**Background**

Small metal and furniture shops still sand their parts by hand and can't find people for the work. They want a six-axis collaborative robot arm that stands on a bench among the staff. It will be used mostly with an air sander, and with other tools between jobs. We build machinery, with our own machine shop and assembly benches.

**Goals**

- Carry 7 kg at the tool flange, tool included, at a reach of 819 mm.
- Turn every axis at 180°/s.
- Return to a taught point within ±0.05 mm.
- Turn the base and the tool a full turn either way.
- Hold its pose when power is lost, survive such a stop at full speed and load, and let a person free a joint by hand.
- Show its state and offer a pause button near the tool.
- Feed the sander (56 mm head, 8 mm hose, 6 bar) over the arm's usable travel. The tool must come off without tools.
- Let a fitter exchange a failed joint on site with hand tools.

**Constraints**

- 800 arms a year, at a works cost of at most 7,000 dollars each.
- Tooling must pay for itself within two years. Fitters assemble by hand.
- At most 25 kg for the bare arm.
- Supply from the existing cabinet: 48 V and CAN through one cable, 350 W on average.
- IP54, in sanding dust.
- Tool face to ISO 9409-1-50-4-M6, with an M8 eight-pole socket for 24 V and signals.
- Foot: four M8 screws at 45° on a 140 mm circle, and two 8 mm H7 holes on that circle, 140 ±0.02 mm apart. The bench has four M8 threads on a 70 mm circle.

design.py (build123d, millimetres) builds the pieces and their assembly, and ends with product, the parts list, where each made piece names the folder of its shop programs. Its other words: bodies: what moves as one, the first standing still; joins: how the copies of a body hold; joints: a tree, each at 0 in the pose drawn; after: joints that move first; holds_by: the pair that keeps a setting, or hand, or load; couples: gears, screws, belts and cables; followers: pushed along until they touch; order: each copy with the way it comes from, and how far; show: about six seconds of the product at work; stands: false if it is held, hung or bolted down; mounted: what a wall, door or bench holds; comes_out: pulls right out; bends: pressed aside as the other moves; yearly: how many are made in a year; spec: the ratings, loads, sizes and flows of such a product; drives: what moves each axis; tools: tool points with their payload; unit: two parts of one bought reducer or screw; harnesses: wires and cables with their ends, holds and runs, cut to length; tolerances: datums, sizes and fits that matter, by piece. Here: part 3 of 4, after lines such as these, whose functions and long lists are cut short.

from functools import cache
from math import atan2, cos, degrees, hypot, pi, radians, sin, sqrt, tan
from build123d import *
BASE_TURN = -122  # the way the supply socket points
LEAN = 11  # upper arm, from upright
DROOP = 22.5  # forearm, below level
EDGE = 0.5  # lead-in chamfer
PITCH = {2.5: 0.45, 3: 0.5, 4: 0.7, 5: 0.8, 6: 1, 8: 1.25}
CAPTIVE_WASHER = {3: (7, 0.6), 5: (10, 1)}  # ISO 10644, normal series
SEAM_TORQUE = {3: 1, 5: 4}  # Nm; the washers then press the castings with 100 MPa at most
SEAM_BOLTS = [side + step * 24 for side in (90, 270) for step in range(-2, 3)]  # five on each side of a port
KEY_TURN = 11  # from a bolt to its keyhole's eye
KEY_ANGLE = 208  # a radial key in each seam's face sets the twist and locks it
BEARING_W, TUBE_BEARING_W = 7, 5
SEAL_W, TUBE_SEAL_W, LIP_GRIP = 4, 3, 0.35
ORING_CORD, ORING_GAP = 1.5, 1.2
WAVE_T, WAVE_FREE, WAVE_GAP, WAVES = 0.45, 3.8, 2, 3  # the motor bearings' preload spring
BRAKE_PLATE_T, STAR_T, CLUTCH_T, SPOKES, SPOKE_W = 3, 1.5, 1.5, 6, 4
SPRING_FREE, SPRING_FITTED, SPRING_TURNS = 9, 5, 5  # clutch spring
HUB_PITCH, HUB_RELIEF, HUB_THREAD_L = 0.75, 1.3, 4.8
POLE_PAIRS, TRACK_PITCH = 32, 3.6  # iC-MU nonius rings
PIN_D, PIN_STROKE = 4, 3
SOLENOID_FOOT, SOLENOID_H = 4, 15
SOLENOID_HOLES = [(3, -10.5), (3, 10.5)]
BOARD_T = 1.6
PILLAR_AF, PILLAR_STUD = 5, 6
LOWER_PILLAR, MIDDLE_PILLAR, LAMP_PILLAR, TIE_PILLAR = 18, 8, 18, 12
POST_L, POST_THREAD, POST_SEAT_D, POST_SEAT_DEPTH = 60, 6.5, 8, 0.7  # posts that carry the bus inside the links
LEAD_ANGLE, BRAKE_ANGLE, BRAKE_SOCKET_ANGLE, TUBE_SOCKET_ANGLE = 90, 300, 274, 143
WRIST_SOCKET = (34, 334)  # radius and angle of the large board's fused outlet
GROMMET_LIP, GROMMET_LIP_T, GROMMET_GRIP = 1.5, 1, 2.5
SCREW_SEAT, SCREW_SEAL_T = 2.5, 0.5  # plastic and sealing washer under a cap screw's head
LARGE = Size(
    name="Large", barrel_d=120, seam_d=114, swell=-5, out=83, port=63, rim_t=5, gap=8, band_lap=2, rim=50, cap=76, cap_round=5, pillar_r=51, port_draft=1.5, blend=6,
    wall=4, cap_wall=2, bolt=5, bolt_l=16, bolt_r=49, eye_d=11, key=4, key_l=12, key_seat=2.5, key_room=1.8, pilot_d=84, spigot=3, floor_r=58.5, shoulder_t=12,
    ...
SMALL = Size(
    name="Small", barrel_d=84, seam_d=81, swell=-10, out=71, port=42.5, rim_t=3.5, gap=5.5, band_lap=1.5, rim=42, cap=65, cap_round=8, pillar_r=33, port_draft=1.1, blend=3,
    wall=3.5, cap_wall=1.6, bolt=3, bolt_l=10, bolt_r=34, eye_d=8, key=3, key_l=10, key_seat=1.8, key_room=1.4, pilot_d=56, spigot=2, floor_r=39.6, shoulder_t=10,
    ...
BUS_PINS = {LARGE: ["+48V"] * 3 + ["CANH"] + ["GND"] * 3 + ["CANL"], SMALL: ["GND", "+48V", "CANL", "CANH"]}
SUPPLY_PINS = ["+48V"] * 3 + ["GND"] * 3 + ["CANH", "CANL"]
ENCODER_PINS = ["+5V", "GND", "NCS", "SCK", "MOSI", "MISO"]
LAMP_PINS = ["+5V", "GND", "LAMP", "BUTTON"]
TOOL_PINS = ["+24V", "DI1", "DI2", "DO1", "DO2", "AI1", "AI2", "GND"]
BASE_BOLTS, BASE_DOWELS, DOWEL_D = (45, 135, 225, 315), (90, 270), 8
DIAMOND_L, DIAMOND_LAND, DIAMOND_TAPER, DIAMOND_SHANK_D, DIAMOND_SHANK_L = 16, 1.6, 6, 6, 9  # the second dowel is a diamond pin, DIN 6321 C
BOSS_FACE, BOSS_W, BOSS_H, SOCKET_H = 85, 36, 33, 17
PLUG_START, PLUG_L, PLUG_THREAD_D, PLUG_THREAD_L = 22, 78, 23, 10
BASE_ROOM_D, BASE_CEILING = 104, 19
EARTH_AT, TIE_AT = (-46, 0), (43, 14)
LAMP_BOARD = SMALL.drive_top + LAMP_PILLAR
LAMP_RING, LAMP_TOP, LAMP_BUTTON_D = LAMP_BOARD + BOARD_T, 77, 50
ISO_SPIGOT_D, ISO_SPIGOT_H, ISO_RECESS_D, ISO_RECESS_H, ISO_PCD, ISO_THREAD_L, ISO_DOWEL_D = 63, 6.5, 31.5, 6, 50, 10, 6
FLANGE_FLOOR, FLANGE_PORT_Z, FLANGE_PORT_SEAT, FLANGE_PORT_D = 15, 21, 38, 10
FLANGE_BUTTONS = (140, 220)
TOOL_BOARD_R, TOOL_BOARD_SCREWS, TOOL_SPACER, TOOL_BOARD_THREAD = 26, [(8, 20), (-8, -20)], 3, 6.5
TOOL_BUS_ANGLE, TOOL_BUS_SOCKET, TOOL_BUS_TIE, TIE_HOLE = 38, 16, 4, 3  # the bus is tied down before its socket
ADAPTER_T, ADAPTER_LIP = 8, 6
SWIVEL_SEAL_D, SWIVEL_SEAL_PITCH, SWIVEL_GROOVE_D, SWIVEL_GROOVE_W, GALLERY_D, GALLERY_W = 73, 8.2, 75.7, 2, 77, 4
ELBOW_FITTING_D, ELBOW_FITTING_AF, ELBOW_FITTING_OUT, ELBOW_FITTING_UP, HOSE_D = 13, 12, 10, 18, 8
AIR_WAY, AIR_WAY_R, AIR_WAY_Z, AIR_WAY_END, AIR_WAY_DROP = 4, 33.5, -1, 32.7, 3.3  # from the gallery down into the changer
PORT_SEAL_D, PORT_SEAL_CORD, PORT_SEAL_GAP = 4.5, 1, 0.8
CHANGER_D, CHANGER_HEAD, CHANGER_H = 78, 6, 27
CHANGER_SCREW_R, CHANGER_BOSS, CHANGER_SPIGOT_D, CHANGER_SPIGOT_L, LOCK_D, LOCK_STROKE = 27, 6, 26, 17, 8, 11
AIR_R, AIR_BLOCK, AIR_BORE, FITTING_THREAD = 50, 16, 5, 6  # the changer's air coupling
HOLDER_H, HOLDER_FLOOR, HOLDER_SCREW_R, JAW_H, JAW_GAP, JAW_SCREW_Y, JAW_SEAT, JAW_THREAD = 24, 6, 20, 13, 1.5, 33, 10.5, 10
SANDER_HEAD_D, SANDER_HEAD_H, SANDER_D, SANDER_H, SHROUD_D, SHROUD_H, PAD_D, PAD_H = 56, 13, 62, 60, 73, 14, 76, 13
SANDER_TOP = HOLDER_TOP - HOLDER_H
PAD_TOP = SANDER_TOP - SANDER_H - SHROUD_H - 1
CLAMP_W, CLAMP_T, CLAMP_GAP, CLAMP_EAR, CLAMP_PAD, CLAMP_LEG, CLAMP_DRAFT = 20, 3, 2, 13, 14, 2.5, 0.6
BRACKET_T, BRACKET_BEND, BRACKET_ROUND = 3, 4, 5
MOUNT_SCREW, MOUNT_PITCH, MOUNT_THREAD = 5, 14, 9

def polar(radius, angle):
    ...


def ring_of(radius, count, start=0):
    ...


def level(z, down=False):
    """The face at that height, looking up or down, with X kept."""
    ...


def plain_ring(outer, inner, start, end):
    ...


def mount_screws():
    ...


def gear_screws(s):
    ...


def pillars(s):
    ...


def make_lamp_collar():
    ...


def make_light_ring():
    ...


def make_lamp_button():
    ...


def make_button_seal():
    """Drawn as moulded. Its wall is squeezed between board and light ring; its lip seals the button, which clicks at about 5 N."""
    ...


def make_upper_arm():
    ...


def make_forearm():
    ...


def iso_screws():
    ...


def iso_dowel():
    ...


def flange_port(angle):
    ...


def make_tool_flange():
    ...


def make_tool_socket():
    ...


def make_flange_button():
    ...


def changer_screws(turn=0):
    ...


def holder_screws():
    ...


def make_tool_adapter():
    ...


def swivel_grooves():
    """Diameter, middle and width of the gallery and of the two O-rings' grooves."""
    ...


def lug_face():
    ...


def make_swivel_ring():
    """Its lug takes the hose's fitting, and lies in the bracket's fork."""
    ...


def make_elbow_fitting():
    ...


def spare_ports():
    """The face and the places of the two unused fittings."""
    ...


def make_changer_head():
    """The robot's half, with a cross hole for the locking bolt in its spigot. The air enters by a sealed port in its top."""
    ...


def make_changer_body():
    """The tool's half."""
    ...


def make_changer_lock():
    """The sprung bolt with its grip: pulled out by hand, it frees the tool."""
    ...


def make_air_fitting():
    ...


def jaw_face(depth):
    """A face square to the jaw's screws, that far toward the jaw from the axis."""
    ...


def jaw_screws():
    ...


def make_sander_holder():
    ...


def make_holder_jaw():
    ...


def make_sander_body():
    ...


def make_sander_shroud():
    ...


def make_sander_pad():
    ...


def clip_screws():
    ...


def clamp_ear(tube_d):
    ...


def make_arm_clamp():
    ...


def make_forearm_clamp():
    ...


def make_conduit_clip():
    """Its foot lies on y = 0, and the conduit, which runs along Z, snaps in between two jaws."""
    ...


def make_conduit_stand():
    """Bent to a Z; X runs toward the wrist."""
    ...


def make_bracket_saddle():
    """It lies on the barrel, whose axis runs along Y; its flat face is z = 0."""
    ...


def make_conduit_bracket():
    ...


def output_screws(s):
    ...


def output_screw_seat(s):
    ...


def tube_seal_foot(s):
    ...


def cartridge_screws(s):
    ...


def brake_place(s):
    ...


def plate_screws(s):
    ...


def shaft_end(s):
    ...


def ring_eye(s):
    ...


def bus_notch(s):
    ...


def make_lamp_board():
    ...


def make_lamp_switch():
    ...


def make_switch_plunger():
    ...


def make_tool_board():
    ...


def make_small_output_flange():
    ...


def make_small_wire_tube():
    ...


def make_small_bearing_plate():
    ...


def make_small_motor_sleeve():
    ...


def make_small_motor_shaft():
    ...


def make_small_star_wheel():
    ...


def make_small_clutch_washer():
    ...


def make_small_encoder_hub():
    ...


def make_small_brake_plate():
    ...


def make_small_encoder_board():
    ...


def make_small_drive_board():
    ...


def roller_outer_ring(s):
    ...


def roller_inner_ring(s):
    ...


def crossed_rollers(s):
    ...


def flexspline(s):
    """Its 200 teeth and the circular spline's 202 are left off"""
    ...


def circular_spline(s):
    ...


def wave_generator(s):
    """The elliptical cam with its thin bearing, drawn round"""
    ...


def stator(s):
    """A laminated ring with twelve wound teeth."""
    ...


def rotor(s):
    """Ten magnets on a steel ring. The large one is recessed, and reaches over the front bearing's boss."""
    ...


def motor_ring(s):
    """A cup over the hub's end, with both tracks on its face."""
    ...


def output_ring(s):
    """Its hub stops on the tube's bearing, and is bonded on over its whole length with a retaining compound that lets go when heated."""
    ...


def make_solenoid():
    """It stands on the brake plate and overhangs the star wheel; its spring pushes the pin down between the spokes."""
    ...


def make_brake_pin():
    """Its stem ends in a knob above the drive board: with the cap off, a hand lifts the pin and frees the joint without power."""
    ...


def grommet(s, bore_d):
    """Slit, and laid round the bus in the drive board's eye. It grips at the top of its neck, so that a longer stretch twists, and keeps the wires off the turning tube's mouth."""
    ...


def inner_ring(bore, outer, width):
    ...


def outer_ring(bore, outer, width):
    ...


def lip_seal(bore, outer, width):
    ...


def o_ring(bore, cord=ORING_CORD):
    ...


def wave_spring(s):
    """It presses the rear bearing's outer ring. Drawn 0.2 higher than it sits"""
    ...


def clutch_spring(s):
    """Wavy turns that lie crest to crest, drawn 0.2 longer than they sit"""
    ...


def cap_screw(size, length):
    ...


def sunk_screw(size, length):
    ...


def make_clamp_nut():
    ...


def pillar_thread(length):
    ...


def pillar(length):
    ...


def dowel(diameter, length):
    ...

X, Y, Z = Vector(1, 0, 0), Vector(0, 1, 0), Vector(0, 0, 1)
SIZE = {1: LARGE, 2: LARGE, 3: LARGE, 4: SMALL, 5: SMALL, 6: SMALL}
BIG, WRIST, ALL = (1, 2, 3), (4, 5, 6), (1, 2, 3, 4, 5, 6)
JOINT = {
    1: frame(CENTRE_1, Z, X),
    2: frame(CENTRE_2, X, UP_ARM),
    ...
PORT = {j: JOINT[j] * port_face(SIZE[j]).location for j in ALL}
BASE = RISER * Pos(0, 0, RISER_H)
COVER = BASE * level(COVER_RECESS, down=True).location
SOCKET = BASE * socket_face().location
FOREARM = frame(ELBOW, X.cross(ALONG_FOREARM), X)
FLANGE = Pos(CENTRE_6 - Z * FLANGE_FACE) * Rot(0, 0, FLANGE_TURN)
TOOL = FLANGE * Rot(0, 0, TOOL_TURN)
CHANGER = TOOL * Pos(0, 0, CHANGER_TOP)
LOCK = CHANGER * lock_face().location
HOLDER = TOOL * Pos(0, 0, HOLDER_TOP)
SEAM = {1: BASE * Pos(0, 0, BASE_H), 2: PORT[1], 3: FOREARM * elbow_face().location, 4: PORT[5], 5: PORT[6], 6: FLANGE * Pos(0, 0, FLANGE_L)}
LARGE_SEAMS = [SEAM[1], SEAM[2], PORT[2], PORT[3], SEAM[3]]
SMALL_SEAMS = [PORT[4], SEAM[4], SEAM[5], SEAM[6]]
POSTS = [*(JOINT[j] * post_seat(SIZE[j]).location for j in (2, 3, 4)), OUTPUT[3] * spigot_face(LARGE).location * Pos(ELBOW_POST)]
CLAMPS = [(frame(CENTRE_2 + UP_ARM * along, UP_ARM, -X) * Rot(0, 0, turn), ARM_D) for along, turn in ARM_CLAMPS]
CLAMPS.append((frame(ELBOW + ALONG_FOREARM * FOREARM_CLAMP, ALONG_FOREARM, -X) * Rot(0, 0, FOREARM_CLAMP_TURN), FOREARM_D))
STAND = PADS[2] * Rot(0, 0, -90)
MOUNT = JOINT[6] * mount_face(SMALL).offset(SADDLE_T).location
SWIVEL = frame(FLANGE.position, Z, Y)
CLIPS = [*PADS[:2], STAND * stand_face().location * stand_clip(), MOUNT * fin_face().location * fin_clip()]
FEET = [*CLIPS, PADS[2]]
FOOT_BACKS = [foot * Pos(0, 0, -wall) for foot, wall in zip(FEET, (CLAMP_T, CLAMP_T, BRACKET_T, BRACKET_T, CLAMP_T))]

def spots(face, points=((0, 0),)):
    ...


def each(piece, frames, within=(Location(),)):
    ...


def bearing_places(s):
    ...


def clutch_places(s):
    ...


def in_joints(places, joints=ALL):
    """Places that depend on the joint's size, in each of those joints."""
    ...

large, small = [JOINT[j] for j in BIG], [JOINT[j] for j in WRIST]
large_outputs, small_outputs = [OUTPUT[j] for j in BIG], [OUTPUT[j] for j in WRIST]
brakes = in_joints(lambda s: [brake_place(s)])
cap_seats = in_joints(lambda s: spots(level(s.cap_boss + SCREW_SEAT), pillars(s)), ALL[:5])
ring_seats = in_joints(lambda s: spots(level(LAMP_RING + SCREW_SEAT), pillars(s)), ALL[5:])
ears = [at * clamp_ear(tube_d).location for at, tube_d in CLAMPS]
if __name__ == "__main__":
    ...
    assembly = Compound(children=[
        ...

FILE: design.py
        *each(make_small_output_flange(), small_outputs),  # Small output flange
        *each(cap_screw(SMALL.output_screw, SMALL.output_screw_l), small_outputs, spots(level(output_screw_seat(SMALL), down=True), output_screws(SMALL))),  # Small output screw
        *each(make_small_wire_tube(), small),  # Small wire tube
        *each(roller_inner_ring(SMALL), small_outputs),  # Small output bearing inner ring
        *each(crossed_rollers(SMALL), small),  # Small crossed rollers
        *each(roller_outer_ring(SMALL), small),  # Small output bearing outer ring
        *each(flexspline(SMALL), small_outputs),  # Small flexspline
        *each(circular_spline(SMALL), small),  # Small circular spline
        *each(wave_generator(SMALL), small),  # Small wave generator
        *each(lip_seal(SMALL.tube_d, SMALL.tube_d + 6, TUBE_SEAL_W), small, spots(level(tube_seal_foot(SMALL)))),  # Small tube seal
        *each(cap_screw(SMALL.gear_screw, SMALL.gear_screw_l), small, spots(level(SMALL.gear_flange, down=True), gear_screws(SMALL))),  # Small gear screw
        *each(cap_screw(SMALL.gear_screw, SMALL.cartridge_screw_l), small, spots(level(SMALL.gear_flange, down=True), cartridge_screws(SMALL))),  # Small cartridge screw
        *each(o_ring(SMALL.gear_pilot_d), small, spots(level(SMALL.gear_back + ORING_GAP / 2))),  # Small O-ring
        *each(make_small_bearing_plate(), small),  # Small bearing plate
        *each(lip_seal(SMALL.land_d, SMALL.seal_d, SEAL_W), small, spots(level(SMALL.nose_end + EDGE))),  # Small shaft seal
        *each(inner_ring(SMALL.shaft_d, SMALL.bearing_d, BEARING_W), small, bearing_places(SMALL)),  # Small motor bearing inner ring
        *each(outer_ring(SMALL.shaft_d, SMALL.bearing_d, BEARING_W), small, bearing_places(SMALL)),  # Small motor bearing outer ring
        *each(wave_spring(SMALL), small),  # Small wave spring

        *each(make_small_motor_sleeve(), small),  # Small motor sleeve
        *each(stator(SMALL), small),  # Small stator
        *each(rotor(SMALL), small),  # Small rotor
        *each(make_small_motor_shaft(), small),  # Small motor shaft
        *each(make_small_star_wheel(), small),  # Small star wheel
        *each(make_small_clutch_washer(), small, clutch_places(SMALL)),  # Small clutch washer
        *each(clutch_spring(SMALL), small),  # Small clutch spring
        *each(make_small_brake_plate(), small),  # Small brake plate
        *each(make_small_encoder_hub(), small),  # Small encoder hub
        *each(inner_ring(SMALL.tube_d - 1, SMALL.tube_bearing_d, TUBE_BEARING_W), small_outputs, spots(level(SMALL.tube_bearing))),  # Small tube bearing inner ring
        *each(outer_ring(SMALL.tube_d - 1, SMALL.tube_bearing_d, TUBE_BEARING_W), small, spots(level(SMALL.tube_bearing))),  # Small tube bearing outer ring
        *each(motor_ring(SMALL), small),  # Small motor encoder ring
        *each(output_ring(SMALL), small),  # Small output encoder ring
        *each(make_small_encoder_board(), small, spots(level(SMALL.encoder_board))),  # Small encoder board
        *each(make_small_drive_board(), small, spots(level(SMALL.drive_board))),  # Small drive board
        *each(grommet(SMALL, SMALL.grommet_bore), small),  # Small grommet
        *each(make_solenoid(), brakes),  # Brake solenoid
        *each(make_brake_pin(), brakes),  # Brake pin
        *each(cap_screw(3, 12), brakes, spots(level(SOLENOID_FOOT), SOLENOID_HOLES)),  # Solenoid screw
        *each(cap_screw(3, 8), in_joints(lambda s: spots(level(s.deck), plate_screws(s)))),  # Plate screw
        *each(pillar(LOWER_PILLAR), in_joints(lambda s: spots(level(s.deck), pillars(s)))),  # Lower pillar
        *each(pillar(MIDDLE_PILLAR), in_joints(lambda s: spots(level(s.encoder_board + BOARD_T), pillars(s)))),  # Middle pillar
        *each(pillar(LARGE.cap_pillar), large, spots(level(LARGE.drive_top), pillars(LARGE))),  # Upper pillar
        *each(pillar(SMALL.cap_pillar), small[:2], spots(level(SMALL.drive_top), pillars(SMALL))),  # Wrist pillar
        *each(pillar(POST_L), POSTS),  # Loom post
        *each(plain_ring(5.8, 3, 0, SCREW_SEAL_T), cap_seats + ring_seats),  # Screw seal
        *each(cap_screw(3, 8), cap_seats, spots(level(SCREW_SEAL_T))),  # Cap screw
        *each(pillar(LAMP_PILLAR), [JOINT[6]], spots(level(SMALL.drive_top), pillars(SMALL))),  # Lamp pillar
        JOINT[6] * Pos(0, 0, LAMP_BOARD) * make_lamp_board(),  # Lamp board-1
        JOINT[6] * Pos(0, 0, LAMP_RING) * make_lamp_switch(),  # Lamp switch-1
        JOINT[6] * Pos(0, 0, LAMP_RING) * make_switch_plunger(),  # Switch plunger-1
        JOINT[6] * make_lamp_collar(),  # Lamp collar-1
        JOINT[6] * make_lamp_button(),  # Lamp button-1
        JOINT[6] * make_button_seal(),  # Button seal-1
        JOINT[6] * make_light_ring(),  # Light ring-1
        *each(cap_screw(3, 10), ring_seats, spots(level(SCREW_SEAL_T))),  # Ring screw
        PORT[2] * make_upper_arm(),  # Upper arm-1
        FOREARM * make_forearm(),  # Forearm-1
        FLANGE * make_tool_flange(),  # Tool flange-1
        FLANGE * flange_port(0).location * make_tool_socket(),  # Tool socket-1
        *each(make_flange_button(), [FLANGE], [flange_port(angle).location for angle in FLANGE_BUTTONS]),  # Flange button
        *each(plain_ring(5, 2.7, 0, TOOL_SPACER), [FLANGE], spots(level(FLANGE_FLOOR), TOOL_BOARD_SCREWS)),  # Tool board spacer
        FLANGE * Pos(0, 0, FLANGE_FLOOR + TOOL_SPACER) * make_tool_board(),  # Tool board-1
        *each(cap_screw(2.5, 10), [FLANGE], spots(level(FLANGE_FLOOR + TOOL_SPACER + BOARD_T), TOOL_BOARD_SCREWS)),  # Tool board screw
        FLANGE * Pos(*iso_dowel(), -4) * dowel(ISO_DOWEL_D, 10),  # Tool dowel-1
        FLANGE * make_tool_adapter(),  # Tool adapter-1
        *each(sunk_screw(6, 16), [FLANGE], spots(level(-ADAPTER_T, down=True), iso_screws())),  # Adapter screw
        SWIVEL * make_swivel_ring(),  # Swivel ring-1
        *each(o_ring(SWIVEL_SEAL_D), [SWIVEL], [Pos(0, 0, middle) for _, middle, _ in swivel_grooves()[1:]]),  # Swivel seal
        SWIVEL * lug_face().location * make_elbow_fitting(),  # Elbow fitting-1
        CHANGER * Pos(-AIR_WAY_R, 0, -PORT_SEAL_GAP / 2) * o_ring(PORT_SEAL_D, PORT_SEAL_CORD),  # Port seal-1
        CHANGER * make_changer_head(),  # Changer head-1
        CHANGER * make_changer_body(),  # Changer body-1
        LOCK * make_changer_lock(),  # Changer lock-1
        *each(make_air_fitting(), [CHANGER], spots(*spare_ports())),  # Air fitting
        *each(sunk_screw(4, 12), [CHANGER], spots(level(-CHANGER_HEAD, down=True), changer_screws())),  # Changer screw
        HOLDER * make_sander_holder(),  # Sander holder-1
        *each(sunk_screw(5, 16), [HOLDER], spots(level(-HOLDER_FLOOR, down=True), holder_screws())),  # Holder screw
        HOLDER * make_holder_jaw(),  # Holder jaw-1
        *each(cap_screw(4, 20), [HOLDER], spots(jaw_face(JAW_GAP + JAW_SEAT), jaw_screws())),  # Jaw screw
        TOOL * Pos(0, 0, SANDER_TOP) * make_sander_body(),  # Sander body-1
        TOOL * Pos(0, 0, SANDER_TOP - SANDER_H) * make_sander_shroud(),  # Sander shroud-1
        TOOL * Pos(0, 0, PAD_TOP) * make_sander_pad(),  # Sander pad-1
        *each(make_arm_clamp(), [at for at, _ in CLAMPS[:2]]),  # Arm clamp
        CLAMPS[2][0] * make_forearm_clamp(),  # Forearm clamp-1
        *each(cap_screw(4, 12), ears),  # Clamp screw
        *each(make_clamp_nut(), ears, spots(level(-CLAMP_GAP - 2 * CLAMP_T, down=True))),  # Clamp nut
        STAND * make_conduit_stand(),  # Conduit stand-1
        MOUNT * make_bracket_saddle(),  # Bracket saddle-1
        MOUNT * make_conduit_bracket(),  # Conduit bracket-1
        *each(cap_screw(MOUNT_SCREW, 14), [MOUNT], spots(level(BRACKET_T), mount_screws())),  # Bracket screw
        *each(make_conduit_clip(), CLIPS, [Rot(90, 0, 0)]),  # Conduit clip
        *each(cap_screw(4, 10), FEET, spots(level(CLAMP_T), clip_screws())),  # Clip screw
        *each(make_clamp_nut(), FOOT_BACKS, [at * Rot(0, 0, 30) for at in spots(level(0, down=True), clip_screws())]),  # Clip nut
    ])


# ======== The product

def point(place, x=0, y=0, z=0):
    return [round(v, 3) for v in (place * Pos(x, y, z)).position]


def way(place, x=0, y=0, z=0):
    return [round(v, 6) for v in (place * Pos(x, y, z)).position - place.position]


def several(piece, count, group=1):
    """The copies of the group-th set of count."""
    return [f"{piece}-{(group - 1) * count + k + 1}" for k in range(count)]


def own_set(j, piece, count):
    return several(f"{SIZE[j].name} {piece}", count, (j - 1) % 3 + 1)


def own(j, piece):
    return "Last housing-1" if (j, piece) == (6, "housing") else own_set(j, piece, 1)[0]


def made(name, material, finish):
    return {name: {"folder": name.lower().replace(" ", "_"), "material": material, "finish": finish}}


def bought(name, what, material=None, finish=None, grams=None, **more):
    return {name: {key: value for key, value in dict(bought=what, material=material, finish=finish, grams=grams, **more).items() if value}}


def thread(size, start, end, male=False, pitch=None):
    return {"male": male, "d": size, "pitch": pitch or PITCH[size], "from": list(start), "to": list(end)}


RED, SILVER, BRIGHT, GREY, BAND_GREY = "#cf2a4a paint", "#c9cccf paint", "aluminium", "#8b95a1 plastic", "#c2c5c4 plastic"
CAST, BAR, SHEET, STEEL = "aluminium A356", "aluminium 6061-T6", "aluminium 5052-H32", "alloy steel 42CrMo4"
CHANGER_UNIT = "hand-locked tool changer 10 kg with a sprung bolt, an air coupling and two spare air ports"
SANDER = "pneumatic orbital sander motor 75 mm, 6 bar, 10000 rpm"
TACTILE = "tactile switch 5 x 5 x 1.5, 12 V 50 mA"
SOLENOID = "brake solenoid actuator 48 V 4 W with sprung pin and release stem"
# Grams: inner ring, rollers, outer ring, flexspline, circular spline, wave generator; stator, rotor.
# The gears pass three quarters of the motors' torque. At a friction of 0.2 the dry clutches slip at 196 and 54 Nm at the joint, under the gears' repeated peak,
# and hold 1.6 and 3 times the full load.
UNITS = {
    LARGE: dict(gear="high-torque strain wave reducer unit size 25, 100:1, 140 Nm mean, 204 Nm peak, 369 Nm momentary, with a crossed roller bearing for 250 Nm",
                gear_grams=(430, 22, 170, 70, 580, 120),
                motor="frameless servo motor 85 x 25, 48 V, 1.8 Nm, 3000 rpm", motor_grams=(585, 181), bearing=6805, tube_bearing=6803, preload=105, clutch=300, rated=135, peak=200),
    SMALL: dict(gear="high-torque strain wave reducer unit size 17, 100:1, 51 Nm mean, 70 Nm peak, 143 Nm momentary, with a crossed roller bearing for 64 Nm",
                gear_grams=(150, 13, 105, 27, 180, 45),
                motor="frameless servo motor 55 x 11, 48 V, 0.4 Nm, 3000 rpm", motor_grams=(130, 28), bearing=6804, tube_bearing=6801, preload=90, clutch=110, rated=28, peak=65),
}
GEAR_PARTS = ["output bearing inner ring", "crossed rollers", "output bearing outer ring", "flexspline", "circular spline", "wave generator"]


def grommet_piece(name, hole, bore):
    return bought(name, f"slit cable grommet with a strain-relief neck, hole {hole}, bore {bore}", "rubber NBR", "black rubber")


def joint_pieces(s):
    unit, n, pieces = UNITS[s], s.name, {}
    for piece, material, finish in (
        ("housing", CAST, RED), ("cap", "PC", SILVER), ("gasket", "foam", BAND_GREY), ("band", "rubber NBR", BAND_GREY), ("slide ring", "PA6", "white plastic"),
        ("output flange", "aluminium 7075-T6", BRIGHT), ("wire tube", "steel C45", "blackened steel"), ("bearing plate", BAR, BRIGHT), ("motor sleeve", BAR, BRIGHT),
        ("motor shaft", STEEL, "steel"), ("star wheel", "spring steel", "blackened steel"), ("brake plate", "mild steel S235", "zinc steel"),
        ("clutch washer", "phosphor bronze", "bronze"), ("encoder hub", BAR, BRIGHT), ("encoder board", "FR4", "green plastic"), ("drive board", "FR4", "green plastic"),
    ):
        pieces |= made(f"{n} {piece}", material, finish)
    for piece, grams in zip(GEAR_PARTS, unit["gear_grams"]):
        pieces |= bought(f"{n} {piece}", unit["gear"], "steel", "steel", grams)
    pieces[f"{n} output bearing inner ring"]["threads"] = [thread(s.output_screw, (*at, s.gear_face), (*at, s.gear_face + 13)) for at in output_screws(s)]
    pieces[f"{n} motor shaft"]["threads"] = [thread(s.hub_thread, (0, 0, shaft_end(s)), (0, 0, s.hub_seat + HUB_RELIEF), True, HUB_PITCH)]
    pieces[f"{n} encoder hub"]["threads"] = [thread(s.hub_thread, (0, 0, s.hub_seat), (0, 0, s.tube_bearing), False, HUB_PITCH)]
    tracks = f"{POLE_PAIRS} and {POLE_PAIRS - 1} pole pairs, {s.pole_w} mm poles"
    for ring in ("inner ring", "outer ring"):
        pieces |= bought(f"{n} motor bearing {ring}", f"BEARING {unit['bearing']}") | bought(f"{n} tube bearing {ring}", f"BEARING {unit['tube_bearing']}")
    return pieces | {
        **bought(f"{n} tube seal", unit["gear"], "rubber NBR", "black rubber", 1),
        **bought(f"{n} shaft seal", f"shaft seal {s.land_d}x{s.seal_d}x{SEAL_W} NBR", "rubber NBR", "black rubber", 2),
        **bought(f"{n} O-ring", f"ORING {s.gear_pilot_d}x{ORING_CORD}"),
        **bought(f"{n} wave spring", f"wave spring washer for a {s.bearing_d} mm bearing, {WAVE_T} thick, {WAVE_FREE} high free, {unit['preload']} N at {WAVE_GAP}", "spring steel", "blackened steel", 1, flexible=True),
        **bought(f"{n} clutch spring", f"crest-to-crest wave spring {s.hub_flats} mm, {SPRING_FREE} long free, {unit['clutch']} N at {SPRING_FITTED}", "spring steel", "steel", flexible=True),
        **bought(f"{n} stator", unit["motor"], "steel", "copper", unit["motor_grams"][0]),
        **bought(f"{n} rotor", unit["motor"], "steel", "blackened steel", unit["motor_grams"][1]),
        **bought(f"{n} motor encoder ring", f"absolute magnetic encoder ring {s.ring_d} x {ring_eye(s)}, {tracks}", "steel", "blackened steel", round(s.ring_d / 4)),
        **bought(f"{n} output encoder ring", f"absolute magnetic encoder disc {s.ring_d} with hub, {tracks}", "steel", "blackened steel", round(s.ring_d / 2)),
        **grommet_piece(f"{n} grommet", s.grommet_d, s.grommet_bore),
        **bought(f"{n} seam key", f"parallel key DIN 6885 A {s.key} x {s.key} x {s.key_l}", "steel", "steel"),
        **bought(f"{n} seam bolt", f"hexagon bolt M{s.bolt} x {s.bolt_l}, 8.8, with captive washer and locking patch, tightened to {SEAM_TORQUE[s.bolt]} Nm", "steel", "zinc steel",
                 threads=[thread(s.bolt, (0, 0, 0), (0, 0, CAPTIVE_WASHER[s.bolt][1] - s.bolt_l), male=True)]),
        **bought(f"{n} output screw", f"ISO4762 M{s.output_screw}x{s.output_screw_l}"),
        **bought(f"{n} gear screw", f"ISO4762 M{s.gear_screw}x{s.gear_screw_l}"),
        **bought(f"{n} cartridge screw", f"ISO4762 M{s.gear_screw}x{s.cartridge_screw_l}"),
    }


def pillar_piece(name, length):
    threads = [thread(3, (0, 0, 0), (0, 0, -PILLAR_STUD), male=True), thread(3, (0, 0, length), (0, 0, length - pillar_thread(length)))]
    return bought(name, f"hexagon spacer M3 x {length}, male-female", "brass", "brass", round(0.16 * length, 1), threads=threads)


PANEL_THREAD = [thread(8, (0, 0, 0), (0, 0, -10), male=True, pitch=0.5)]
CHANGER_THREADS = [thread(5, (*at, -CHANGER_H), (*at, 11 - CHANGER_H)) for at in holder_screws()]
CHANGER_THREADS += [thread(8, point(port), point(port, z=-FITTING_THREAD - 2)) for port in spots(*spare_ports())]
PLUG_THREAD = [thread(PLUG_THREAD_D, (0, 0, 0), (0, 0, PLUG_THREAD_L), pitch=1)]
SOCKET_THREAD = [thread(PLUG_THREAD_D, (0, 0, PLUG_START - 2), (0, 0, PLUG_START + PLUG_THREAD_L - 1), male=True, pitch=1)]
# All but the screws in plastic caps go in with threadlocker.
STANDARD = {
    "Base dowel": "ISO2338 8x30", "Base washer": "ISO7089 M8", "Base bolt": "ISO4762 M8x25", "Cover screw": "ISO10642 M3x8", "Socket screw": "ISO4762 M3x10",
    "Earth screw": "ISO4762 M4x8", "Solenoid screw": "ISO4762 M3x12", "Plate screw": "ISO4762 M3x8", "Cap screw": "ISO4762 M3x8",
    "Ring screw": "ISO4762 M3x10", "Tool board screw": "ISO4762 M2.5x10", "Tool dowel": "ISO2338 6x10", "Adapter screw": "ISO10642 M6x16",
    "Changer screw": "ISO10642 M4x12", "Holder screw": "ISO10642 M5x16", "Jaw screw": "ISO4762 M4x20", "Clamp screw": "ISO4762 M4x12", "Clamp nut": "ISO4032 M4",
    "Clip screw": "ISO4762 M4x10", "Clip nut": "ISO4032 M4", "Bracket screw": "ISO4762 M5x14",
}
PIECES = {
    **made("Riser", BAR, BRIGHT), **made("Base", CAST, SILVER), **made("Base cover", SHEET, BRIGHT), **made("Base gasket", "foam", BAND_GREY),
    **made("Last housing", CAST, RED), **made("Upper arm", CAST, SILVER), **made("Forearm", CAST, SILVER), **made("Tool flange", BAR, BRIGHT),
    **made("Lamp collar", "PC", SILVER), **made("Light ring", "PC", "#dcffe0 plastic"), **made("Lamp button", "PC", SILVER),
    **made("Button seal", "silicone", BAND_GREY), **made("Lamp board", "FR4", "green plastic"), **made("Tool board", "FR4", "green plastic"),
    **made("Tool adapter", BAR, BRIGHT), **made("Sander holder", BAR, BRIGHT), **made("Holder jaw", BAR, BRIGHT), **made("Swivel ring", "acetal (POM)", BAND_GREY),
    **made("Conduit bracket", SHEET, BRIGHT), **made("Conduit stand", SHEET, BRIGHT), **made("Bracket saddle", BAR, BRIGHT),
    **made("Arm clamp", "TPU", GREY), **made("Forearm clamp", "TPU", "#6c767c plastic"), **made("Conduit clip", "PA6", GREY),
    **joint_pieces(LARGE), **joint_pieces(SMALL), **grommet_piece("Elbow grommet", LARGE.grommet_d, SMALL.grommet_bore),
    **bought("Brake solenoid", SOLENOID, "steel", "zinc steel", 16), **bought("Brake pin", SOLENOID, "steel", "steel", 1.5),
    **pillar_piece("Lower pillar", LOWER_PILLAR), **pillar_piece("Middle pillar", MIDDLE_PILLAR),
    **pillar_piece("Upper pillar", LARGE.cap_pillar), **pillar_piece("Wrist pillar", SMALL.cap_pillar),
    **pillar_piece("Lamp pillar", LAMP_PILLAR), **pillar_piece("Tie pillar", TIE_PILLAR), **pillar_piece("Loom post", POST_L),
    **bought("Diamond pin", f"diamond locating pin DIN 6321 C {DOWEL_D} x {DIAMOND_L}, head g6, shank {DIAMOND_SHANK_D} n6", "steel", "steel"),
    **bought("Supply socket", "M23 flange socket, 9 poles, 8 A, with gasket", "zinc", "#77787a paint", 55, threads=SOCKET_THREAD),
    **bought("Supply plug", "M23 cable plug, 9 poles, 8 A", "zinc", "#b9b8b0 paint", 110, threads=PLUG_THREAD),
    **bought("Tool socket", "M8 panel socket, 8 poles, 1.5 A", "brass", "steel", 5, threads=PANEL_THREAD),
    **bought("Flange button", "sealed push button 8 mm, 24 V 0.1 A", "brass", "black plastic", 4, threads=PANEL_THREAD),
    **bought("Lamp switch", TACTILE, "PA6", "black plastic", 0.1), **bought("Switch plunger", TACTILE, "brass", "brass", 0.03),
    **bought("Screw seal", "nylon sealing washer for M3", "PA6", "white plastic", 0.02),
    **bought("Tool board spacer", "nylon spacer 5 x 2.7 x 3", "PA6", "white plastic", 0.1),
    **bought("Changer head", CHANGER_UNIT, "aluminium", "black plastic", 115), **bought("Changer body", CHANGER_UNIT, "aluminium", BRIGHT, 290, threads=CHANGER_THREADS),
    **bought("Changer lock", CHANGER_UNIT, "steel", "black plastic", 25),
    **bought("Air fitting", CHANGER_UNIT, "acetal (POM)", "#3d86e0 plastic", 3, threads=[thread(8, (0, 0, 0), (0, 0, -FITTING_THREAD), male=True)]),
    **bought("Swivel seal", f"ORING {SWIVEL_SEAL_D}x{ORING_CORD}"), **bought("Port seal", f"ORING {PORT_SEAL_D}x{PORT_SEAL_CORD}"),
    **bought("Elbow fitting", f"push-in swivel elbow fitting M8 x 1 with sealing ring, for {HOSE_D} mm hose", "brass", "steel", 14,
             threads=[thread(8, (0, 0, 0), (0, 0, -FITTING_THREAD), male=True, pitch=1)]),
    **bought("Sander body", SANDER, "aluminium", "#f2704f plastic", 400), **bought("Sander shroud", SANDER, "PA6", "black plastic", 20),
    **bought("Sander pad", SANDER, "steel", "#ead92a plastic", 190),
    **{name: {"bought": what, "finish": "zinc steel"} for name, what in STANDARD.items()},
}


GROMMETS = {j: own(j, "grommet") for j in ALL} | {3: "Elbow grommet-1"}  # the elbow's grips the wrist's thinner bus


def top_pillars(j):
    return several("Upper pillar", 3, j) if j in BIG else several("Wrist pillar", 3, j - 3) if j < 6 else several("Lamp pillar", 3)


def fixed_side(j):
    """What is fast to a joint's housing."""
    single = ["housing", "gasket", "slide ring", "crossed rollers", "output bearing outer ring", "circular spline", "O-ring", "bearing plate", "shaft seal",
              "wave spring", "motor sleeve", "stator", "brake plate", "encoder board", "drive board"]
    lid = [own(j, "cap"), *several("Cap screw", 3, j)]
    lamp = ["Lamp board-1", "Lamp switch-1", "Lamp collar-1", "Light ring-1", "Button seal-1", *several("Ring screw", 3)]
    return [*(own(j, piece) for piece in single), GROMMETS[j], *own_set(j, "gear screw", SIZE[j].gear_screws), *own_set(j, "cartridge screw", 2),
            *own_set(j, "motor bearing outer ring", 2), f"Brake solenoid-{j}", *several("Solenoid screw", 2, j), *several("Plate screw", 2, j),
            *several("Lower pillar", 3, j), *several("Middle pillar", 3, j), *top_pillars(j), *several("Screw seal", 3, j), *(lamp if j == 6 else lid)]


def output_side(j):
    single = ["output flange", "wire tube", "output bearing inner ring", "flexspline", "tube bearing inner ring", "output encoder ring"]
    return [*(own(j, piece) for piece in single), *own_set(j, "output screw", SIZE[j].output_screws)]


def motor_side(j):
    single = ["motor shaft", "rotor", "wave generator", "tube seal", "clutch spring", "encoder hub", "tube bearing outer ring", "motor encoder ring"]
    return [*(own(j, piece) for piece in single), *own_set(j, "motor bearing inner ring", 2), *own_set(j, "clutch washer", 2)]


def bolts(s, seam):
    return several(f"{s.name} seam bolt", len(SEAM_BOLTS), seam)


def seams(s, *numbers):
    return [copy for seam in numbers for copy in (*bolts(s, seam), f"{s.name} band-{seam}", f"{s.name} seam key-{seam}")]


def clamp(k):
    return f"Arm clamp-{k}" if k < 3 else "Forearm clamp-1"


def foot_set(k):
    return [f"Conduit clip-{k}" if k <= len(CLIPS) else "Conduit stand-1", *several("Clip screw", 2, k), *several("Clip nut", 2, k)]


def clamp_set(k):
    return [clamp(k), f"Clamp screw-{k}", f"Clamp nut-{k}", *foot_set(k)]


BASE_PINS = ["Base dowel-1", "Diamond pin-1"]
BRACKET_SET = ["Bracket saddle-1", "Conduit bracket-1", *several("Bracket screw", 2), *foot_set(4)]
SWIVEL_SET = ["Swivel ring-1", *several("Swivel seal", 2), "Elbow fitting-1"]
TOOL_HALF = ["Changer body-1", *several("Air fitting", 2)]
LINKS = ["base", "shoulder", "upper arm", "forearm", "wrist 1", "wrist 2", "flange"]
BODIES = {
    "base": ["Riser-1", "Base-1", *seams(LARGE, 1), *output_side(1)],
    "shoulder": [*fixed_side(1), *seams(LARGE, 2), *output_side(2)],
    "upper arm": ["Upper arm-1", *fixed_side(2), *seams(LARGE, 3, 4), *fixed_side(3), *clamp_set(1), *clamp_set(2), *several("Loom post", 2)],
    "forearm": ["Forearm-1", *output_side(3), *seams(LARGE, 5), *seams(SMALL, 1), *fixed_side(4), *clamp_set(3), *foot_set(5), *several("Loom post", 2, 2)],
    "wrist 1": [*fixed_side(5), *output_side(4), *seams(SMALL, 2)],
    "wrist 2": [*fixed_side(6), *output_side(5), *seams(SMALL, 3), *BRACKET_SET, *SWIVEL_SET],
    "flange": ["Tool flange-1", *output_side(6), *seams(SMALL, 4), "Tool socket-1", *several("Flange button", 2), *several("Tool board spacer", 2), "Tool board-1",
               *several("Tool board screw", 2), "Tool dowel-1", "Tool adapter-1", *several("Adapter screw", 4), "Changer head-1", *several("Changer screw", 4),
               "Port seal-1"],
    "tool": [*TOOL_HALF, "Sander holder-1", *several("Holder screw", 4), "Holder jaw-1", *several("Jaw screw", 2), "Sander body-1", "Sander shroud-1"],
    "changer lock": ["Changer lock-1"],
    "pad": ["Sander pad-1"],
    "pause button": ["Lamp button-1"],
    "pause switch": ["Switch plunger-1"],
    **{f"J{j} rotor": motor_side(j) for j in ALL},
    **{f"J{j} star wheel": [own(j, "star wheel")] for j in ALL},
    **{f"J{j} brake pin": [f"Brake pin-{j}"] for j in ALL},
}

# Each axis: its direction, its travel to either side, and where in that travel it stands.
AXES = {1: (Z, 360, -90 - BASE_TURN), 2: (X, 175, -LEAN), 3: (X, 175, LEAN - 90 - DROOP), 4: (X, 175, DROOP), 5: (Y, 360, 90), 6: (-Z, 360, 0)}


def housing_link(j):
    """J1 and J2 turn with their housings; the others stand and turn their output."""
    return LINKS[j if j < 3 else j - 1]


def joints_of(j):
    axis, travel, now = AXES[j]
    s, brake = SIZE[j], JOINT[j] * brake_place(SIZE[j])
    return [
        {"name": f"J{j}", "type": "hinge", "on": LINKS[j - 1], "moves": LINKS[j], "at": point(JOINT[j]), "axis": axis, "range": [-travel - now, travel - now]},
        {"name": f"J{j} rotor", "type": "hinge", "on": housing_link(j), "moves": f"J{j} rotor", "at": point(JOINT[j], z=s.rotor_seat), "axis": axis},
        {"name": f"J{j} clutch", "type": "hinge", "on": f"J{j} rotor", "moves": f"J{j} star wheel", "at": point(JOINT[j], z=s.star + STAR_T / 2), "axis": axis,
         "holds_by": [own_set(j, "clutch washer", 2)[1], own(j, "star wheel")]},
        # The pin is drawn lifted, as under power.
        {"name": f"J{j} brake pin", "type": "slide", "on": housing_link(j), "moves": f"J{j} brake pin", "at": point(brake, z=8), "axis": way(brake, z=-1),
         "range": [0, PIN_STROKE], "holds_by": [f"Brake solenoid-{j}", f"Brake pin-{j}"]},
    ]


def joins_of(j):
    front, rear = own_set(j, "motor bearing inner ring", 2)
    front_outer = own_set(j, "motor bearing outer ring", 2)[0]  # the rear one floats under the wave spring
    pairs = [("stator", "motor sleeve", "glue"), ("rotor", "motor shaft", "glue"), ("wave generator", "motor shaft", "glue"), ("shaft seal", "bearing plate", "press"),
             ("wire tube", "output flange", "glue"), ("motor encoder ring", "encoder hub", "glue"), ("output encoder ring", "wire tube", "glue"),
             ("tube bearing outer ring", "encoder hub", "press"), ("slide ring", "housing", "glue"), ("gasket", "housing", "glue")]  # the gasket is self-adhesive
    return [*([own(j, a), own(j, b), how] for a, b, how in pairs), [front, own(j, "motor shaft"), "press"], [rear, own(j, "motor shaft"), "press"],
            [front_outer, own(j, "bearing plate"), "glue"]]


def put(copies, place=None, travel=0):
    """A step: the copies come along the place's Z, from above if travel is positive."""
    step = {"put": [copies] if isinstance(copies, str) else copies}
    return step if place is None else step | {"from": way(place, z=travel / abs(travel)), "travel": abs(travel)}


def twist_on(copy, key, side):
    """Keyholes over bolts (side 1) or bolts into keyholes (side -1), a twist, and the key from the side."""
    seam = KEYS[key][0]
    return put(copy, seam, (POST_L + 10) * side) | {"turn": {"at": point(seam), "axis": way(seam, z=1), "angle": -KEY_TURN * side}}, put(key, seam * Rot(0, 0, KEY_ANGLE) * Rot(0, 90, 0), 15)


def group(name, *steps_in_it):
    return {"group": name, "steps": list(steps_in_it)}


def build_joint(j, port_bolts):
    """A joint as it leaves its bench, with the bolts started in its port."""
    s, at = SIZE[j], JOINT[j]
    front, rear = map(list, zip(own_set(j, "motor bearing inner ring", 2), own_set(j, "motor bearing outer ring", 2)))
    lower, upper = own_set(j, "clutch washer", 2)
    posts = [put(f"Loom post-{k}", POSTS[k - 1], 15) for k in {2: [1], 3: [2, 4], 4: [3]}.get(j, [])]
    return [
        group(f"J{j} shaft", put(own(j, "motor shaft")), put(own(j, "rotor"), at, 50), put(rear, at, 30), put(front, at, -30)),
        group(f"J{j} plate", put(own(j, "bearing plate")), put(own(j, "shaft seal"), at, -15), put(own(j, "O-ring"), at, -10)),
        group(f"J{j} hub", put(own(j, "encoder hub")), put([own(j, "tube bearing inner ring"), own(j, "tube bearing outer ring")], at, 10),
              put(own(j, "motor encoder ring"), at, 10)),
        group(f"J{j} cartridge", put(own(j, "motor sleeve")), put(own(j, "wave spring"), at, -60), put(own(j, "stator"), at, -50), put(f"@J{j} shaft", at, -70),
              put(f"@J{j} plate", at, -30), put([own(j, piece) for piece in (*GEAR_PARTS, "tube seal")], at, -20), put(own_set(j, "cartridge screw", 2), at, -60),
              *(put(copy, at, 15) for copy in (lower, own(j, "star wheel"), upper, own(j, "clutch spring"))), put(f"@J{j} hub", at, 15)),
        group(f"J{j} output", put(own(j, "output flange")), put(own(j, "wire tube"), at, -150)),
        group(f"J{j}", put(own(j, "housing")), put(f"@J{j} cartridge", at, -120), put(own_set(j, "gear screw", s.gear_screws), at, -70), put(own(j, "slide ring"), at, -15),
              put(f"@J{j} output", at, -140), put(own_set(j, "output screw", s.output_screws), at, -30), put(own(j, "brake plate"), at, 45),
              put(several("Plate screw", 2, j), at, 45), put([f"Brake solenoid-{j}", f"Brake pin-{j}"], at, 45), put(several("Solenoid screw", 2, j), at, 45),
              *posts, put(several("Lower pillar", 3, j), at, 45), put(own(j, "encoder board"), at, 25), put(own(j, "output encoder ring"), at, 25),
              put(several("Middle pillar", 3, j), at, 25), put(own(j, "drive board"), at, 20),
              put(top_pillars(j), at, 20), put(port_bolts, PORT[j], 25)),
    ]


def close_cap(j):
    return [put(own(j, "gasket"), JOINT[j], 45), put(own(j, "cap"), JOINT[j], 45), *(put(several(piece, 3, j), JOINT[j], 20) for piece in ("Screw seal", "Cap screw"))]


def fit_foot(k):
    at = FEET[k - 1]
    nuts = [put(nut, at * Rot(0, 90, 0), 20 * side) for nut, side in zip(several("Clip nut", 2, k), (-1, 1))]
    return [put(foot_set(k)[0], at, 20), *nuts, put(several("Clip screw", 2, k), at, 20)]


def fit_clamp(k):
    at, tube_d = CLAMPS[k - 1]
    ear = at * clamp_ear(tube_d).location
    return [put(clamp(k)) | {"in_place": "opened"}, put(f"Clamp screw-{k}", ear, 20), put(f"Clamp nut-{k}", ear, -12), *(fit_foot(5) if k == 3 else []), *fit_foot(k)]


BAND_SEATS = {
    "Large band-1": own(1, "output flange"), "Large band-2": own(2, "output flange"), "Large band-3": "Upper arm-1", "Large band-4": "Upper arm-1",
    "Large band-5": own(3, "output flange"), "Small band-1": "Forearm-1", **{f"Small band-{j - 2}": own(j, "output flange") for j in WRIST},
}
# Each key's seam, and the piece that it is bonded to. With the bolts backed off, the other side lifts clear of it.
KEYS = {
    **{f"Large seam key-{k}": pair for k, pair in enumerate(zip(LARGE_SEAMS, ["Base-1", *several("Large housing", 3), "Forearm-1"]), 1)},
    **{f"Small seam key-{k}": pair for k, pair in enumerate(zip(SMALL_SEAMS, [*(own(j, "housing") for j in WRIST), "Tool flange-1"]), 1)},
}
MODULES = [("@J1", 1), ("@J2", 1), ("Upper arm-1", 1), ("@J3", -1), ("@forearm", -1), ("@J4", -1), ("@J5", -1), ("@J6", -1), ("@flange", -1)]

ORDER = [
    *build_joint(1, bolts(LARGE, 2)), *build_joint(2, bolts(LARGE, 3)), *build_joint(3, bolts(LARGE, 4)),
    *build_joint(4, bolts(SMALL, 1)), *build_joint(5, bolts(SMALL, 2)), *build_joint(6, bolts(SMALL, 3)),
    group("foot", put("Base-1"), put("Supply socket-1", SOCKET, 25), put(several("Socket screw", 4), SOCKET, 40), put("Earth screw-1", BASE, -35),
          put("Tie pillar-1", BASE, -35), put("Base gasket-1", COVER, 10), put("Base cover-1", COVER, 10), put(several("Cover screw", 3), COVER, 15), put(bolts(LARGE, 1), BASE, 25)),
    group("lamp", put("Lamp board-1"), put(["Lamp switch-1", "Switch plunger-1"], JOINT[6], 5)),
    group("forearm", put("Forearm-1"), put(bolts(LARGE, 5), SEAM[3], 25)),
    group("flange", put("Tool flange-1"), put(several("Tool board spacer", 2), FLANGE, 30), put("Tool board-1", FLANGE, 30), put(several("Tool board screw", 2), FLANGE, 30),
          *(put(copy, FLANGE * flange_port(angle).location, 20) for copy, angle in zip(["Tool socket-1", *several("Flange button", 2)], (0, *FLANGE_BUTTONS))),
          put(bolts(SMALL, 4), FLANGE, 20)),
    group("bracket", put("Conduit bracket-1"), *fit_foot(4)),
    group("swivel", put("Swivel ring-1"), *(put(seal) | {"in_place": "opened"} for seal in several("Swivel seal", 2)),
          put("Elbow fitting-1", SWIVEL * lug_face().location, 15), put("Tool adapter-1", FLANGE, -20)),
    group("tool", put([*TOOL_HALF, "Changer lock-1"]), put("Sander holder-1", FLANGE, -15), put(several("Holder screw", 4), FLANGE, -40),
          put(["Sander body-1", "Sander shroud-1", "Sander pad-1"], FLANGE, -25), put("Holder jaw-1", HOLDER * jaw_face(0).location, 45),
          put(several("Jaw screw", 2), HOLDER * jaw_face(0).location, 35)),
    put("Riser-1"), put(BASE_PINS, BASE, 20), put("@foot", BASE, 30), put(several("Base washer", 4), BASE, 30), put(several("Base bolt", 4), BASE, 30),
    *(step for (module, side), key in zip(MODULES, KEYS) for step in twist_on(module, key, side)),
    *(put(copy) | {"in_place": "opened"} for copy in (*BAND_SEATS, *GROMMETS.values())),
    *(step for j in ALL[:5] for step in close_cap(j)),
    put("@lamp", JOINT[6], 20), put(own(6, "gasket"), JOINT[6], 45), put("Lamp collar-1", JOINT[6], 45),
    *(put(copies, JOINT[6], 20) for copies in ("Button seal-1", "Lamp button-1", "Light ring-1", several("Screw seal", 3, 6), several("Ring screw", 3))),
    put("Bracket saddle-1", MOUNT, 15), put("@bracket", MOUNT, 15), put(several("Bracket screw", 2), MOUNT, 25),
    put("Tool dowel-1", FLANGE, -15), put("@swivel", FLANGE, -35), put(several("Adapter screw", 4), FLANGE, -20),
    group("changer", put("Changer head-1"), put("Port seal-1", FLANGE, 10)),
    put("@changer", FLANGE, -15), put(several("Changer screw", 4), FLANGE, -30), put("@tool", FLANGE, -25) | {"aside": {"Changer lock-1": way(LOCK, z=LOCK_STROKE)}},
    *fit_clamp(1), *fit_clamp(2), *fit_clamp(3), put("Supply plug-1", SOCKET, 20),
]

# ======== Wiring
# The cabinet, which is left out, gives CAN and 48 V behind a slow 15 A fuse: 350 W on average, 720 W without end and twice that for a second.
# It shares this among the axes, and gives the wrist 5 A of it. Its chopper takes what the motors return.
# Its stop button opens the feed and lays a dump resistor across the arm's side. Under 38 V each board's 12 V rail stops, and with it gates and brake coil: the pins fall in.
# The bus runs from drive board to drive board through the wire tubes, held by a grommet on one side of each axis and a tie on the other.
# It has three wires a pole as far as the elbow. There the wrist's single pair leaves by the board's outlet (J6), behind a slow 5 A fuse.
# Its wires are fine-stranded PTFE torsion wires, held with their axis at mid travel. A full turn twists the stretch on the axis
# by 2550 degrees a metre in the base and 2950 in the wrists; they bear 2990.
# CAN is a twisted pair all the way, with a choke at each node. In the supply cable it has its own screen, which ends on the M23 shells.
# Each board drives its motor (J3) and its brake (J5), which it holds lifted with 1 W, and makes 5 V for its encoders (J4) and 3.3 V; a wrist's feeds the lamp (J6).
# The tool board makes 24 V, 0.6 A, behind a 1 A fuse, and ends the CAN bus.
# A valve under the table, also left out, switches the sander's air and holds the conduit's end. The air crosses J6 in the swivel.

COLOURS = {"+48V": "red", "+24V": "red", "+5V": "red", "GND": "black", "CANH": "white", "CANL": "blue", "U": "yellow", "V": "green", "W": "blue", "COIL": "black"}
# Amps of the bus toward each joint and the tool
BUS_LOADS = {1: 15, 2: 15, 3: 15, 4: 5, 5: 5, 6: 3.5, 7: 0.5}
BUS_WIRE, CAN_WIRE = "AWG22 PTFE robot", "AWG26 PTFE robot twisted pair"
# Free lengths; in the links they have the slack to be plugged and tied before the seam closes
BUS_LENGTHS = {1: 208, 2: 198, 3: 205, 4: 245, 5: 168, 6: 175, 7: 153}
LEADS = {LARGE: dict(tie=34, grommet=35, motor=60, brake=45, encoder=25, gauge=18, amps=10),
         SMALL: dict(tie=28, grommet=22, motor=55, brake=34, encoder=25, gauge=22, amps=2.6)}
POST_LEADS = {1: 104, 2: 58, 3: 54, 4: 222}  # from the last hold in the joint to each post's tie
POST_TIE, PLUG_LEAD, TIE_OFFSET, PLUG_OFFSET = 5, 17, 5, 6.5  # a tie near each end of a post, and the plug pair between them
TABLE_HOLE = (-119, -190, 0)
# The conduit slides in the table's hole. It hangs under the table in a service loop, which it draws on as J1 and J2 turn
VALVE, VALVE_TURN, VALVE_TILT, VALVE_LEAD = Vector(355, -20, -55), 202, 18, 10
VALVE_OUT = X.rotate(Axis.Y, -VALVE_TILT).rotate(Axis.Z, VALVE_TURN)
CLIP_SKEWS = [(-12, 3), (4, -5), (0, 4), (0, -3)]  # how it lies in each clip: turned across the foot, and tilted off it
# Each free length lasts for the whole travel of the axes that it crosses. The wrist's loop stands out ahead of the tool
CONDUIT_WAY = [
    "valve", 1228, [250, -69, -58], [161, -121, -121], [78, -170, -193], [-24, -219, -230], [-125, -252, -182], [-156, -244, -70],
    [-102, -204, 28], [-12, -155, 91], [82, -104, 148], "clip 1", 104,
    "clip 2", 600, [136, -21, 444], [99, -6, 515], [47, 34, 563], [-2, 97, 578], [-37, 170, 568], [-54, 246, 544],
    "clip 3", 1150, [-24, 440, 486], [-50, 558, 489], [-90, 671, 506], [-105, 790, 518], [-58, 898, 506], [45, 931, 462],
    [128, 863, 414], [150, 750, 383], [135, 632, 357], "clip 4",
]


def inside(j, radius, angle, z):
    return point(JOINT[j], *polar(radius, angle), z)


def plug(j, ref, **more):
    return {"board": own(j, "drive board"), "ref": ref, **more}


def wires(start, start_pins, end, end_pins, size, amps):
    return [[net, f"{start}.{pin}", f"{end}.{end_pins.index(net) + 1}", f"{size} {COLOURS.get(net, 'grey')}", amps] for pin, net in enumerate(start_pins, 1)]


def through_tube(j, outlet=False):
    """From the output flange, up the wire tube and through the grommet to the socket beside it, or to the fused outlet."""
    s, copy = SIZE[j], GROMMETS[j]
    ref, pins, (radius, angle) = ("J6", BUS_PINS[SMALL], WRIST_SOCKET) if outlet else ("J1", BUS_PINS[s], (s.tube_socket_r, TUBE_SOCKET_ANGLE))
    hold = {"by": copy, "after": copy, "at": point(JOINT[j], z=s.grommet_top - GROMMET_GRIP / 2), "along": way(JOINT[j], z=1)}
    run = [point(JOINT[j], z=s.tube_start + 4), point(JOINT[j]), f"grommet {j}", LEADS[s]["grommet"], inside(j, radius / 4, angle, s.grommet_top + 4), f"J{j}"]
    return dict(ends={f"J{j}": plug(j, ref)}, holds={f"grommet {j}": hold}, run=run, pins=pins, fused=outlet)


def through_port(j):
    """From the port, up a pillar and through the board's notch to the socket there. It is tied on the joint's bench."""
    s = SIZE[j]
    post = several("Lower pillar", 3, j)[0]
    tie = {"tie": post, "after": post, "at": point(JOINT[j], s.pillar_r - 0.5, TIE_OFFSET, s.deck + LOWER_PILLAR / 2), "along": way(JOINT[j], z=1)}
    run = [point(JOINT[j], s.port - 3, 0, 1), point(JOINT[j], s.pillar_r, 5, s.back - 8), f"tie {j}", LEADS[s]["tie"], inside(j, s.board_r - 4.5, bus_notch(s), s.drive_board - 2), f"J{j}"]
    return dict(ends={f"J{j}": plug(j, "J2")}, holds={f"tie {j}": tie}, run=run, pins=BUS_PINS[s])


def post_tie(k, z, after=None):
    post = f"Loom post-{k}"
    return {"tie": post, "after": after or post, "at": point(POSTS[k - 1], 0, TIE_OFFSET * (-1 if k == 4 else 1), z), "along": way(POSTS[k - 1], z=1)}


def along_post(k, side, z=POST_L - POST_TIE):
    """The same way, led on to a tie on a post."""
    return side | dict(holds=side["holds"] | {f"post {k}": post_tie(k, z)}, run=[f"post {k}", POST_LEADS[k], *side["run"]])


def bus(after, near, far, amps, runs):
    start, end, cores = near["run"][-1], far["run"][-1], []
    for net in BUS_PINS[SMALL]:
        pairs = list(zip(*([pin for pin, name in enumerate(side["pins"], 1) if name == net] for side in (near, far))))
        size, load = (CAN_WIRE, 0.05) if "CAN" in net else (BUS_WIRE, amps / len(pairs))
        name = f"WRIST>{net}" if net == "+48V" and near.get("fused") else net
        cores += [[name, f"{start}.{a}", f"{end}.{b}", f"{size} {COLOURS[net]}", load] for a, b in pairs]
    return {"name": f"Bus {start} to {end}", "after": after, "ends": near["ends"] | far["ends"], "holds": near["holds"] | far["holds"], "runs": runs, "wires": cores}


def twisted(run):
    return {"via": run, "cover": "twisted"}


def bus_in_seam(k, after, near, far):
    return bus(after, near, far, BUS_LOADS[k], [twisted([*near["run"][::-1], BUS_LENGTHS[k], *far["run"]])])


def bus_in_link(j, after, near, between=()):
    """The bus along a link lies in a braid from post to post. It plugs into the tail that the next joint brings from its bench, between two ties on that joint's post."""
    pins, k = BUS_PINS[SIZE[j]], j - 1
    post = POSTS[k - 1]
    pair = {"by": f"Nano-Fit 2x{len(pins) // 2}", "on": f"Loom post-{k}", "at": point(post, 0, PLUG_OFFSET, POST_L / 2), "row": way(post, x=1)}
    link = dict(ends={"link": pair | {"out": way(post, z=1)}}, holds={"plug tie": post_tie(k, POST_L - POST_TIE, f"@J{j}")}, run=["plug tie", PLUG_LEAD, "link"], pins=pins)
    along = bus(after, near, link, BUS_LOADS[j], [twisted(near["run"][::-1]), {"via": [near["run"][0], BUS_LENGTHS[j], *between, "plug tie"], "cover": "braid"}, twisted(link["run"])])
    tail = dict(ends={"tail": pair | {"out": way(post, z=-1), "mates": f"{along['name']}.link"}}, holds={}, run=["tail"], pins=pins)
    port = along_post(k, through_port(j), POST_TIE + 4)
    return along, bus(own(j, "drive board"), tail, port, BUS_LOADS[j], [twisted(["tail", PLUG_LEAD - 4, *port["run"]])])


def joint_leads(j):
    s, at, lead, after = SIZE[j], JOINT[j], LEADS[SIZE[j]], own(j, "drive board")
    brake, phases = at * brake_place(s), ["U", "V", "W"]
    winding = {"on": own(j, "stator"), "by": "lead", "at": inside(j, s.lead_r, LEAD_ANGLE, s.stator_end), "out": way(at, z=1),
               "pins": {str(pin): point(at, x, s.lead_r + y, s.stator_end) for pin, (x, y) in enumerate(ring_of(s.lead_d / 5, 3), 1)}}
    coil = {"on": f"Brake solenoid-{j}", "by": "lead", "at": point(brake, 5.5, 0, 12), "out": way(brake, x=1), "row": way(brake, y=1), "pitch": 1.2}
    return [
        {"name": f"J{j} motor leads", "after": after, "ends": {"motor": winding, "drive": plug(j, "J3", fitted_in_place=True)},
         "runs": [["motor", lead["motor"], inside(j, s.lead_r, LEAD_ANGLE, s.back), inside(j, s.board_r - 4, LEAD_ANGLE, s.drive_board - 2), "drive"]],
         "wires": wires("motor", phases, "drive", phases, f"AWG{lead['gauge']} silicone", lead["amps"])},
        {"name": f"J{j} brake leads", "after": after, "ends": {"brake": coil, "drive": plug(j, "J5")},
         "runs": [["brake", lead["brake"], inside(j, s.board_r - 4, BRAKE_SOCKET_ANGLE, s.drive_board - 2), "drive"]],
         "wires": wires("brake", ["FEED", "COIL"], "drive", ["FEED", "COIL"], "AWG28 silicone", 0.1)},
        {"name": f"J{j} encoder cable", "after": after, "ends": {"encoder": {"board": own(j, "encoder board"), "ref": "J1"}, "drive": plug(j, "J4")},
         "runs": [["encoder", lead["encoder"], inside(j, s.board_r - 4, 180, s.drive_board - MIDDLE_PILLAR / 2), "drive"]],
         "wires": wires("encoder", ENCODER_PINS[::-1], "drive", ENCODER_PINS, "AWG30 silicone", 0.15)},
    ]


def flange_leads(name, copy, angle, ref, nets, length):
    port = FLANGE * flange_port(angle).location
    pins = {str(pin): point(port, x + 1, y, -10) for pin, (x, y) in enumerate(ring_of(1.3, len(nets), 90), 1)}
    return {"name": name, "after": copy, "runs": [["panel", length, "board"]], "wires": wires("panel", nets, "board", nets, "AWG28 silicone", 0.6 if len(nets) > 2 else 0.01),
            "ends": {"panel": {"on": copy, "by": "lead", "at": point(port, 1, 0, -10), "out": way(port, z=-1), "pins": pins},
                     "board": {"board": "Tool board-1", "ref": ref, "fitted_in_place": len(nets) > 2}}}


def socket_cups(x, cups):
    return {"on": "Supply socket-1", "by": "solder", "after": "Supply socket-1", "at": point(SOCKET, x, 0, -14), "out": way(SOCKET, z=-1),
            "pins": {str(pin): point(SOCKET, x + dx, dy, -14) for pin, (dx, dy) in cups.items()}}


FROM_BASE = dict(ends={"base": socket_cups(2, dict(enumerate(ring_of(3, len(SUPPLY_PINS)), 1)))}, run=[point(BASE, 14, 2, SOCKET_H + 3), "tie", 29, "base"], pins=SUPPLY_PINS,
                 holds={"tie": {"tie": "Tie pillar-1", "after": "Tie pillar-1", "at": point(BASE, TIE_AT[0], TIE_AT[1] - TIE_OFFSET, BASE_CEILING - 5), "along": way(BASE, x=1)}})
TOOL_BUS = FLANGE * Pos(0, 0, FLANGE_FLOOR + TOOL_SPACER + BOARD_T) * Rot(0, 0, TOOL_BUS_ANGLE)
TO_TOOL = dict(ends={"tool": {"board": "Tool board-1", "ref": "J1", "after": "Tool board-1"}}, run=["tie", 11, "tool"], pins=BUS_PINS[SMALL],
               holds={"tie": {"tie": "Tool board-1", "after": "Tool board-1", "at": point(TOOL_BUS, TOOL_BUS_TIE, 0, 1.7), "along": way(TOOL_BUS, x=1)}})
HARNESSES = [
    *(harness for j in ALL for harness in joint_leads(j)),
    bus_in_seam(1, "@J1", FROM_BASE, through_tube(1)),
    bus_in_seam(2, "@J2", through_port(1), through_tube(2)),
    *bus_in_link(3, "Upper arm-1", along_post(1, through_port(2))),
    *bus_in_link(4, "@forearm", along_post(4, through_tube(3, outlet=True)), [point(FOREARM, 0, 90)]),
    bus_in_seam(5, "@J5", through_tube(4), through_port(5)),
    bus_in_seam(6, "@J6", through_tube(5), through_port(6)),
    bus_in_seam(7, "@flange", through_tube(6), TO_TOOL),
    flange_leads("Tool socket leads", "Tool socket-1", 0, "J2", TOOL_PINS, 27),
    flange_leads("Free button leads", "Flange button-1", FLANGE_BUTTONS[0], "J3", ["FREE", "GND"], 21),
    flange_leads("Point button leads", "Flange button-2", FLANGE_BUTTONS[1], "J4", ["POINT", "GND"], 19),
    {"name": "Lamp cable", "after": "@lamp", "ends": {"drive": plug(6, "J6"), "lamp": {"board": "Lamp board-1", "ref": "J1"}},
     "runs": [["drive", 55, inside(6, 20, 300, LAMP_BOARD - 5), "lamp"]], "wires": wires("drive", LAMP_PINS, "lamp", LAMP_PINS, "AWG28 silicone", 0.1)},
    {"name": "Earth lead", "after": "Earth screw-1", "runs": [["socket", 115, point(BASE, 10, -14, 12), "screw"]], "wires": [["PE", "socket.9", "screw.1", "1 mm2 green-yellow"]],
     "ends": {"socket": socket_cups(-5, {9: (0, 0)}),
              "screw": {"on": "Earth screw-1", "by": "ring M4", "at": point(BASE, *EARTH_AT, BASE_CEILING), "out": way(BASE, x=1), "row": -Z}}},
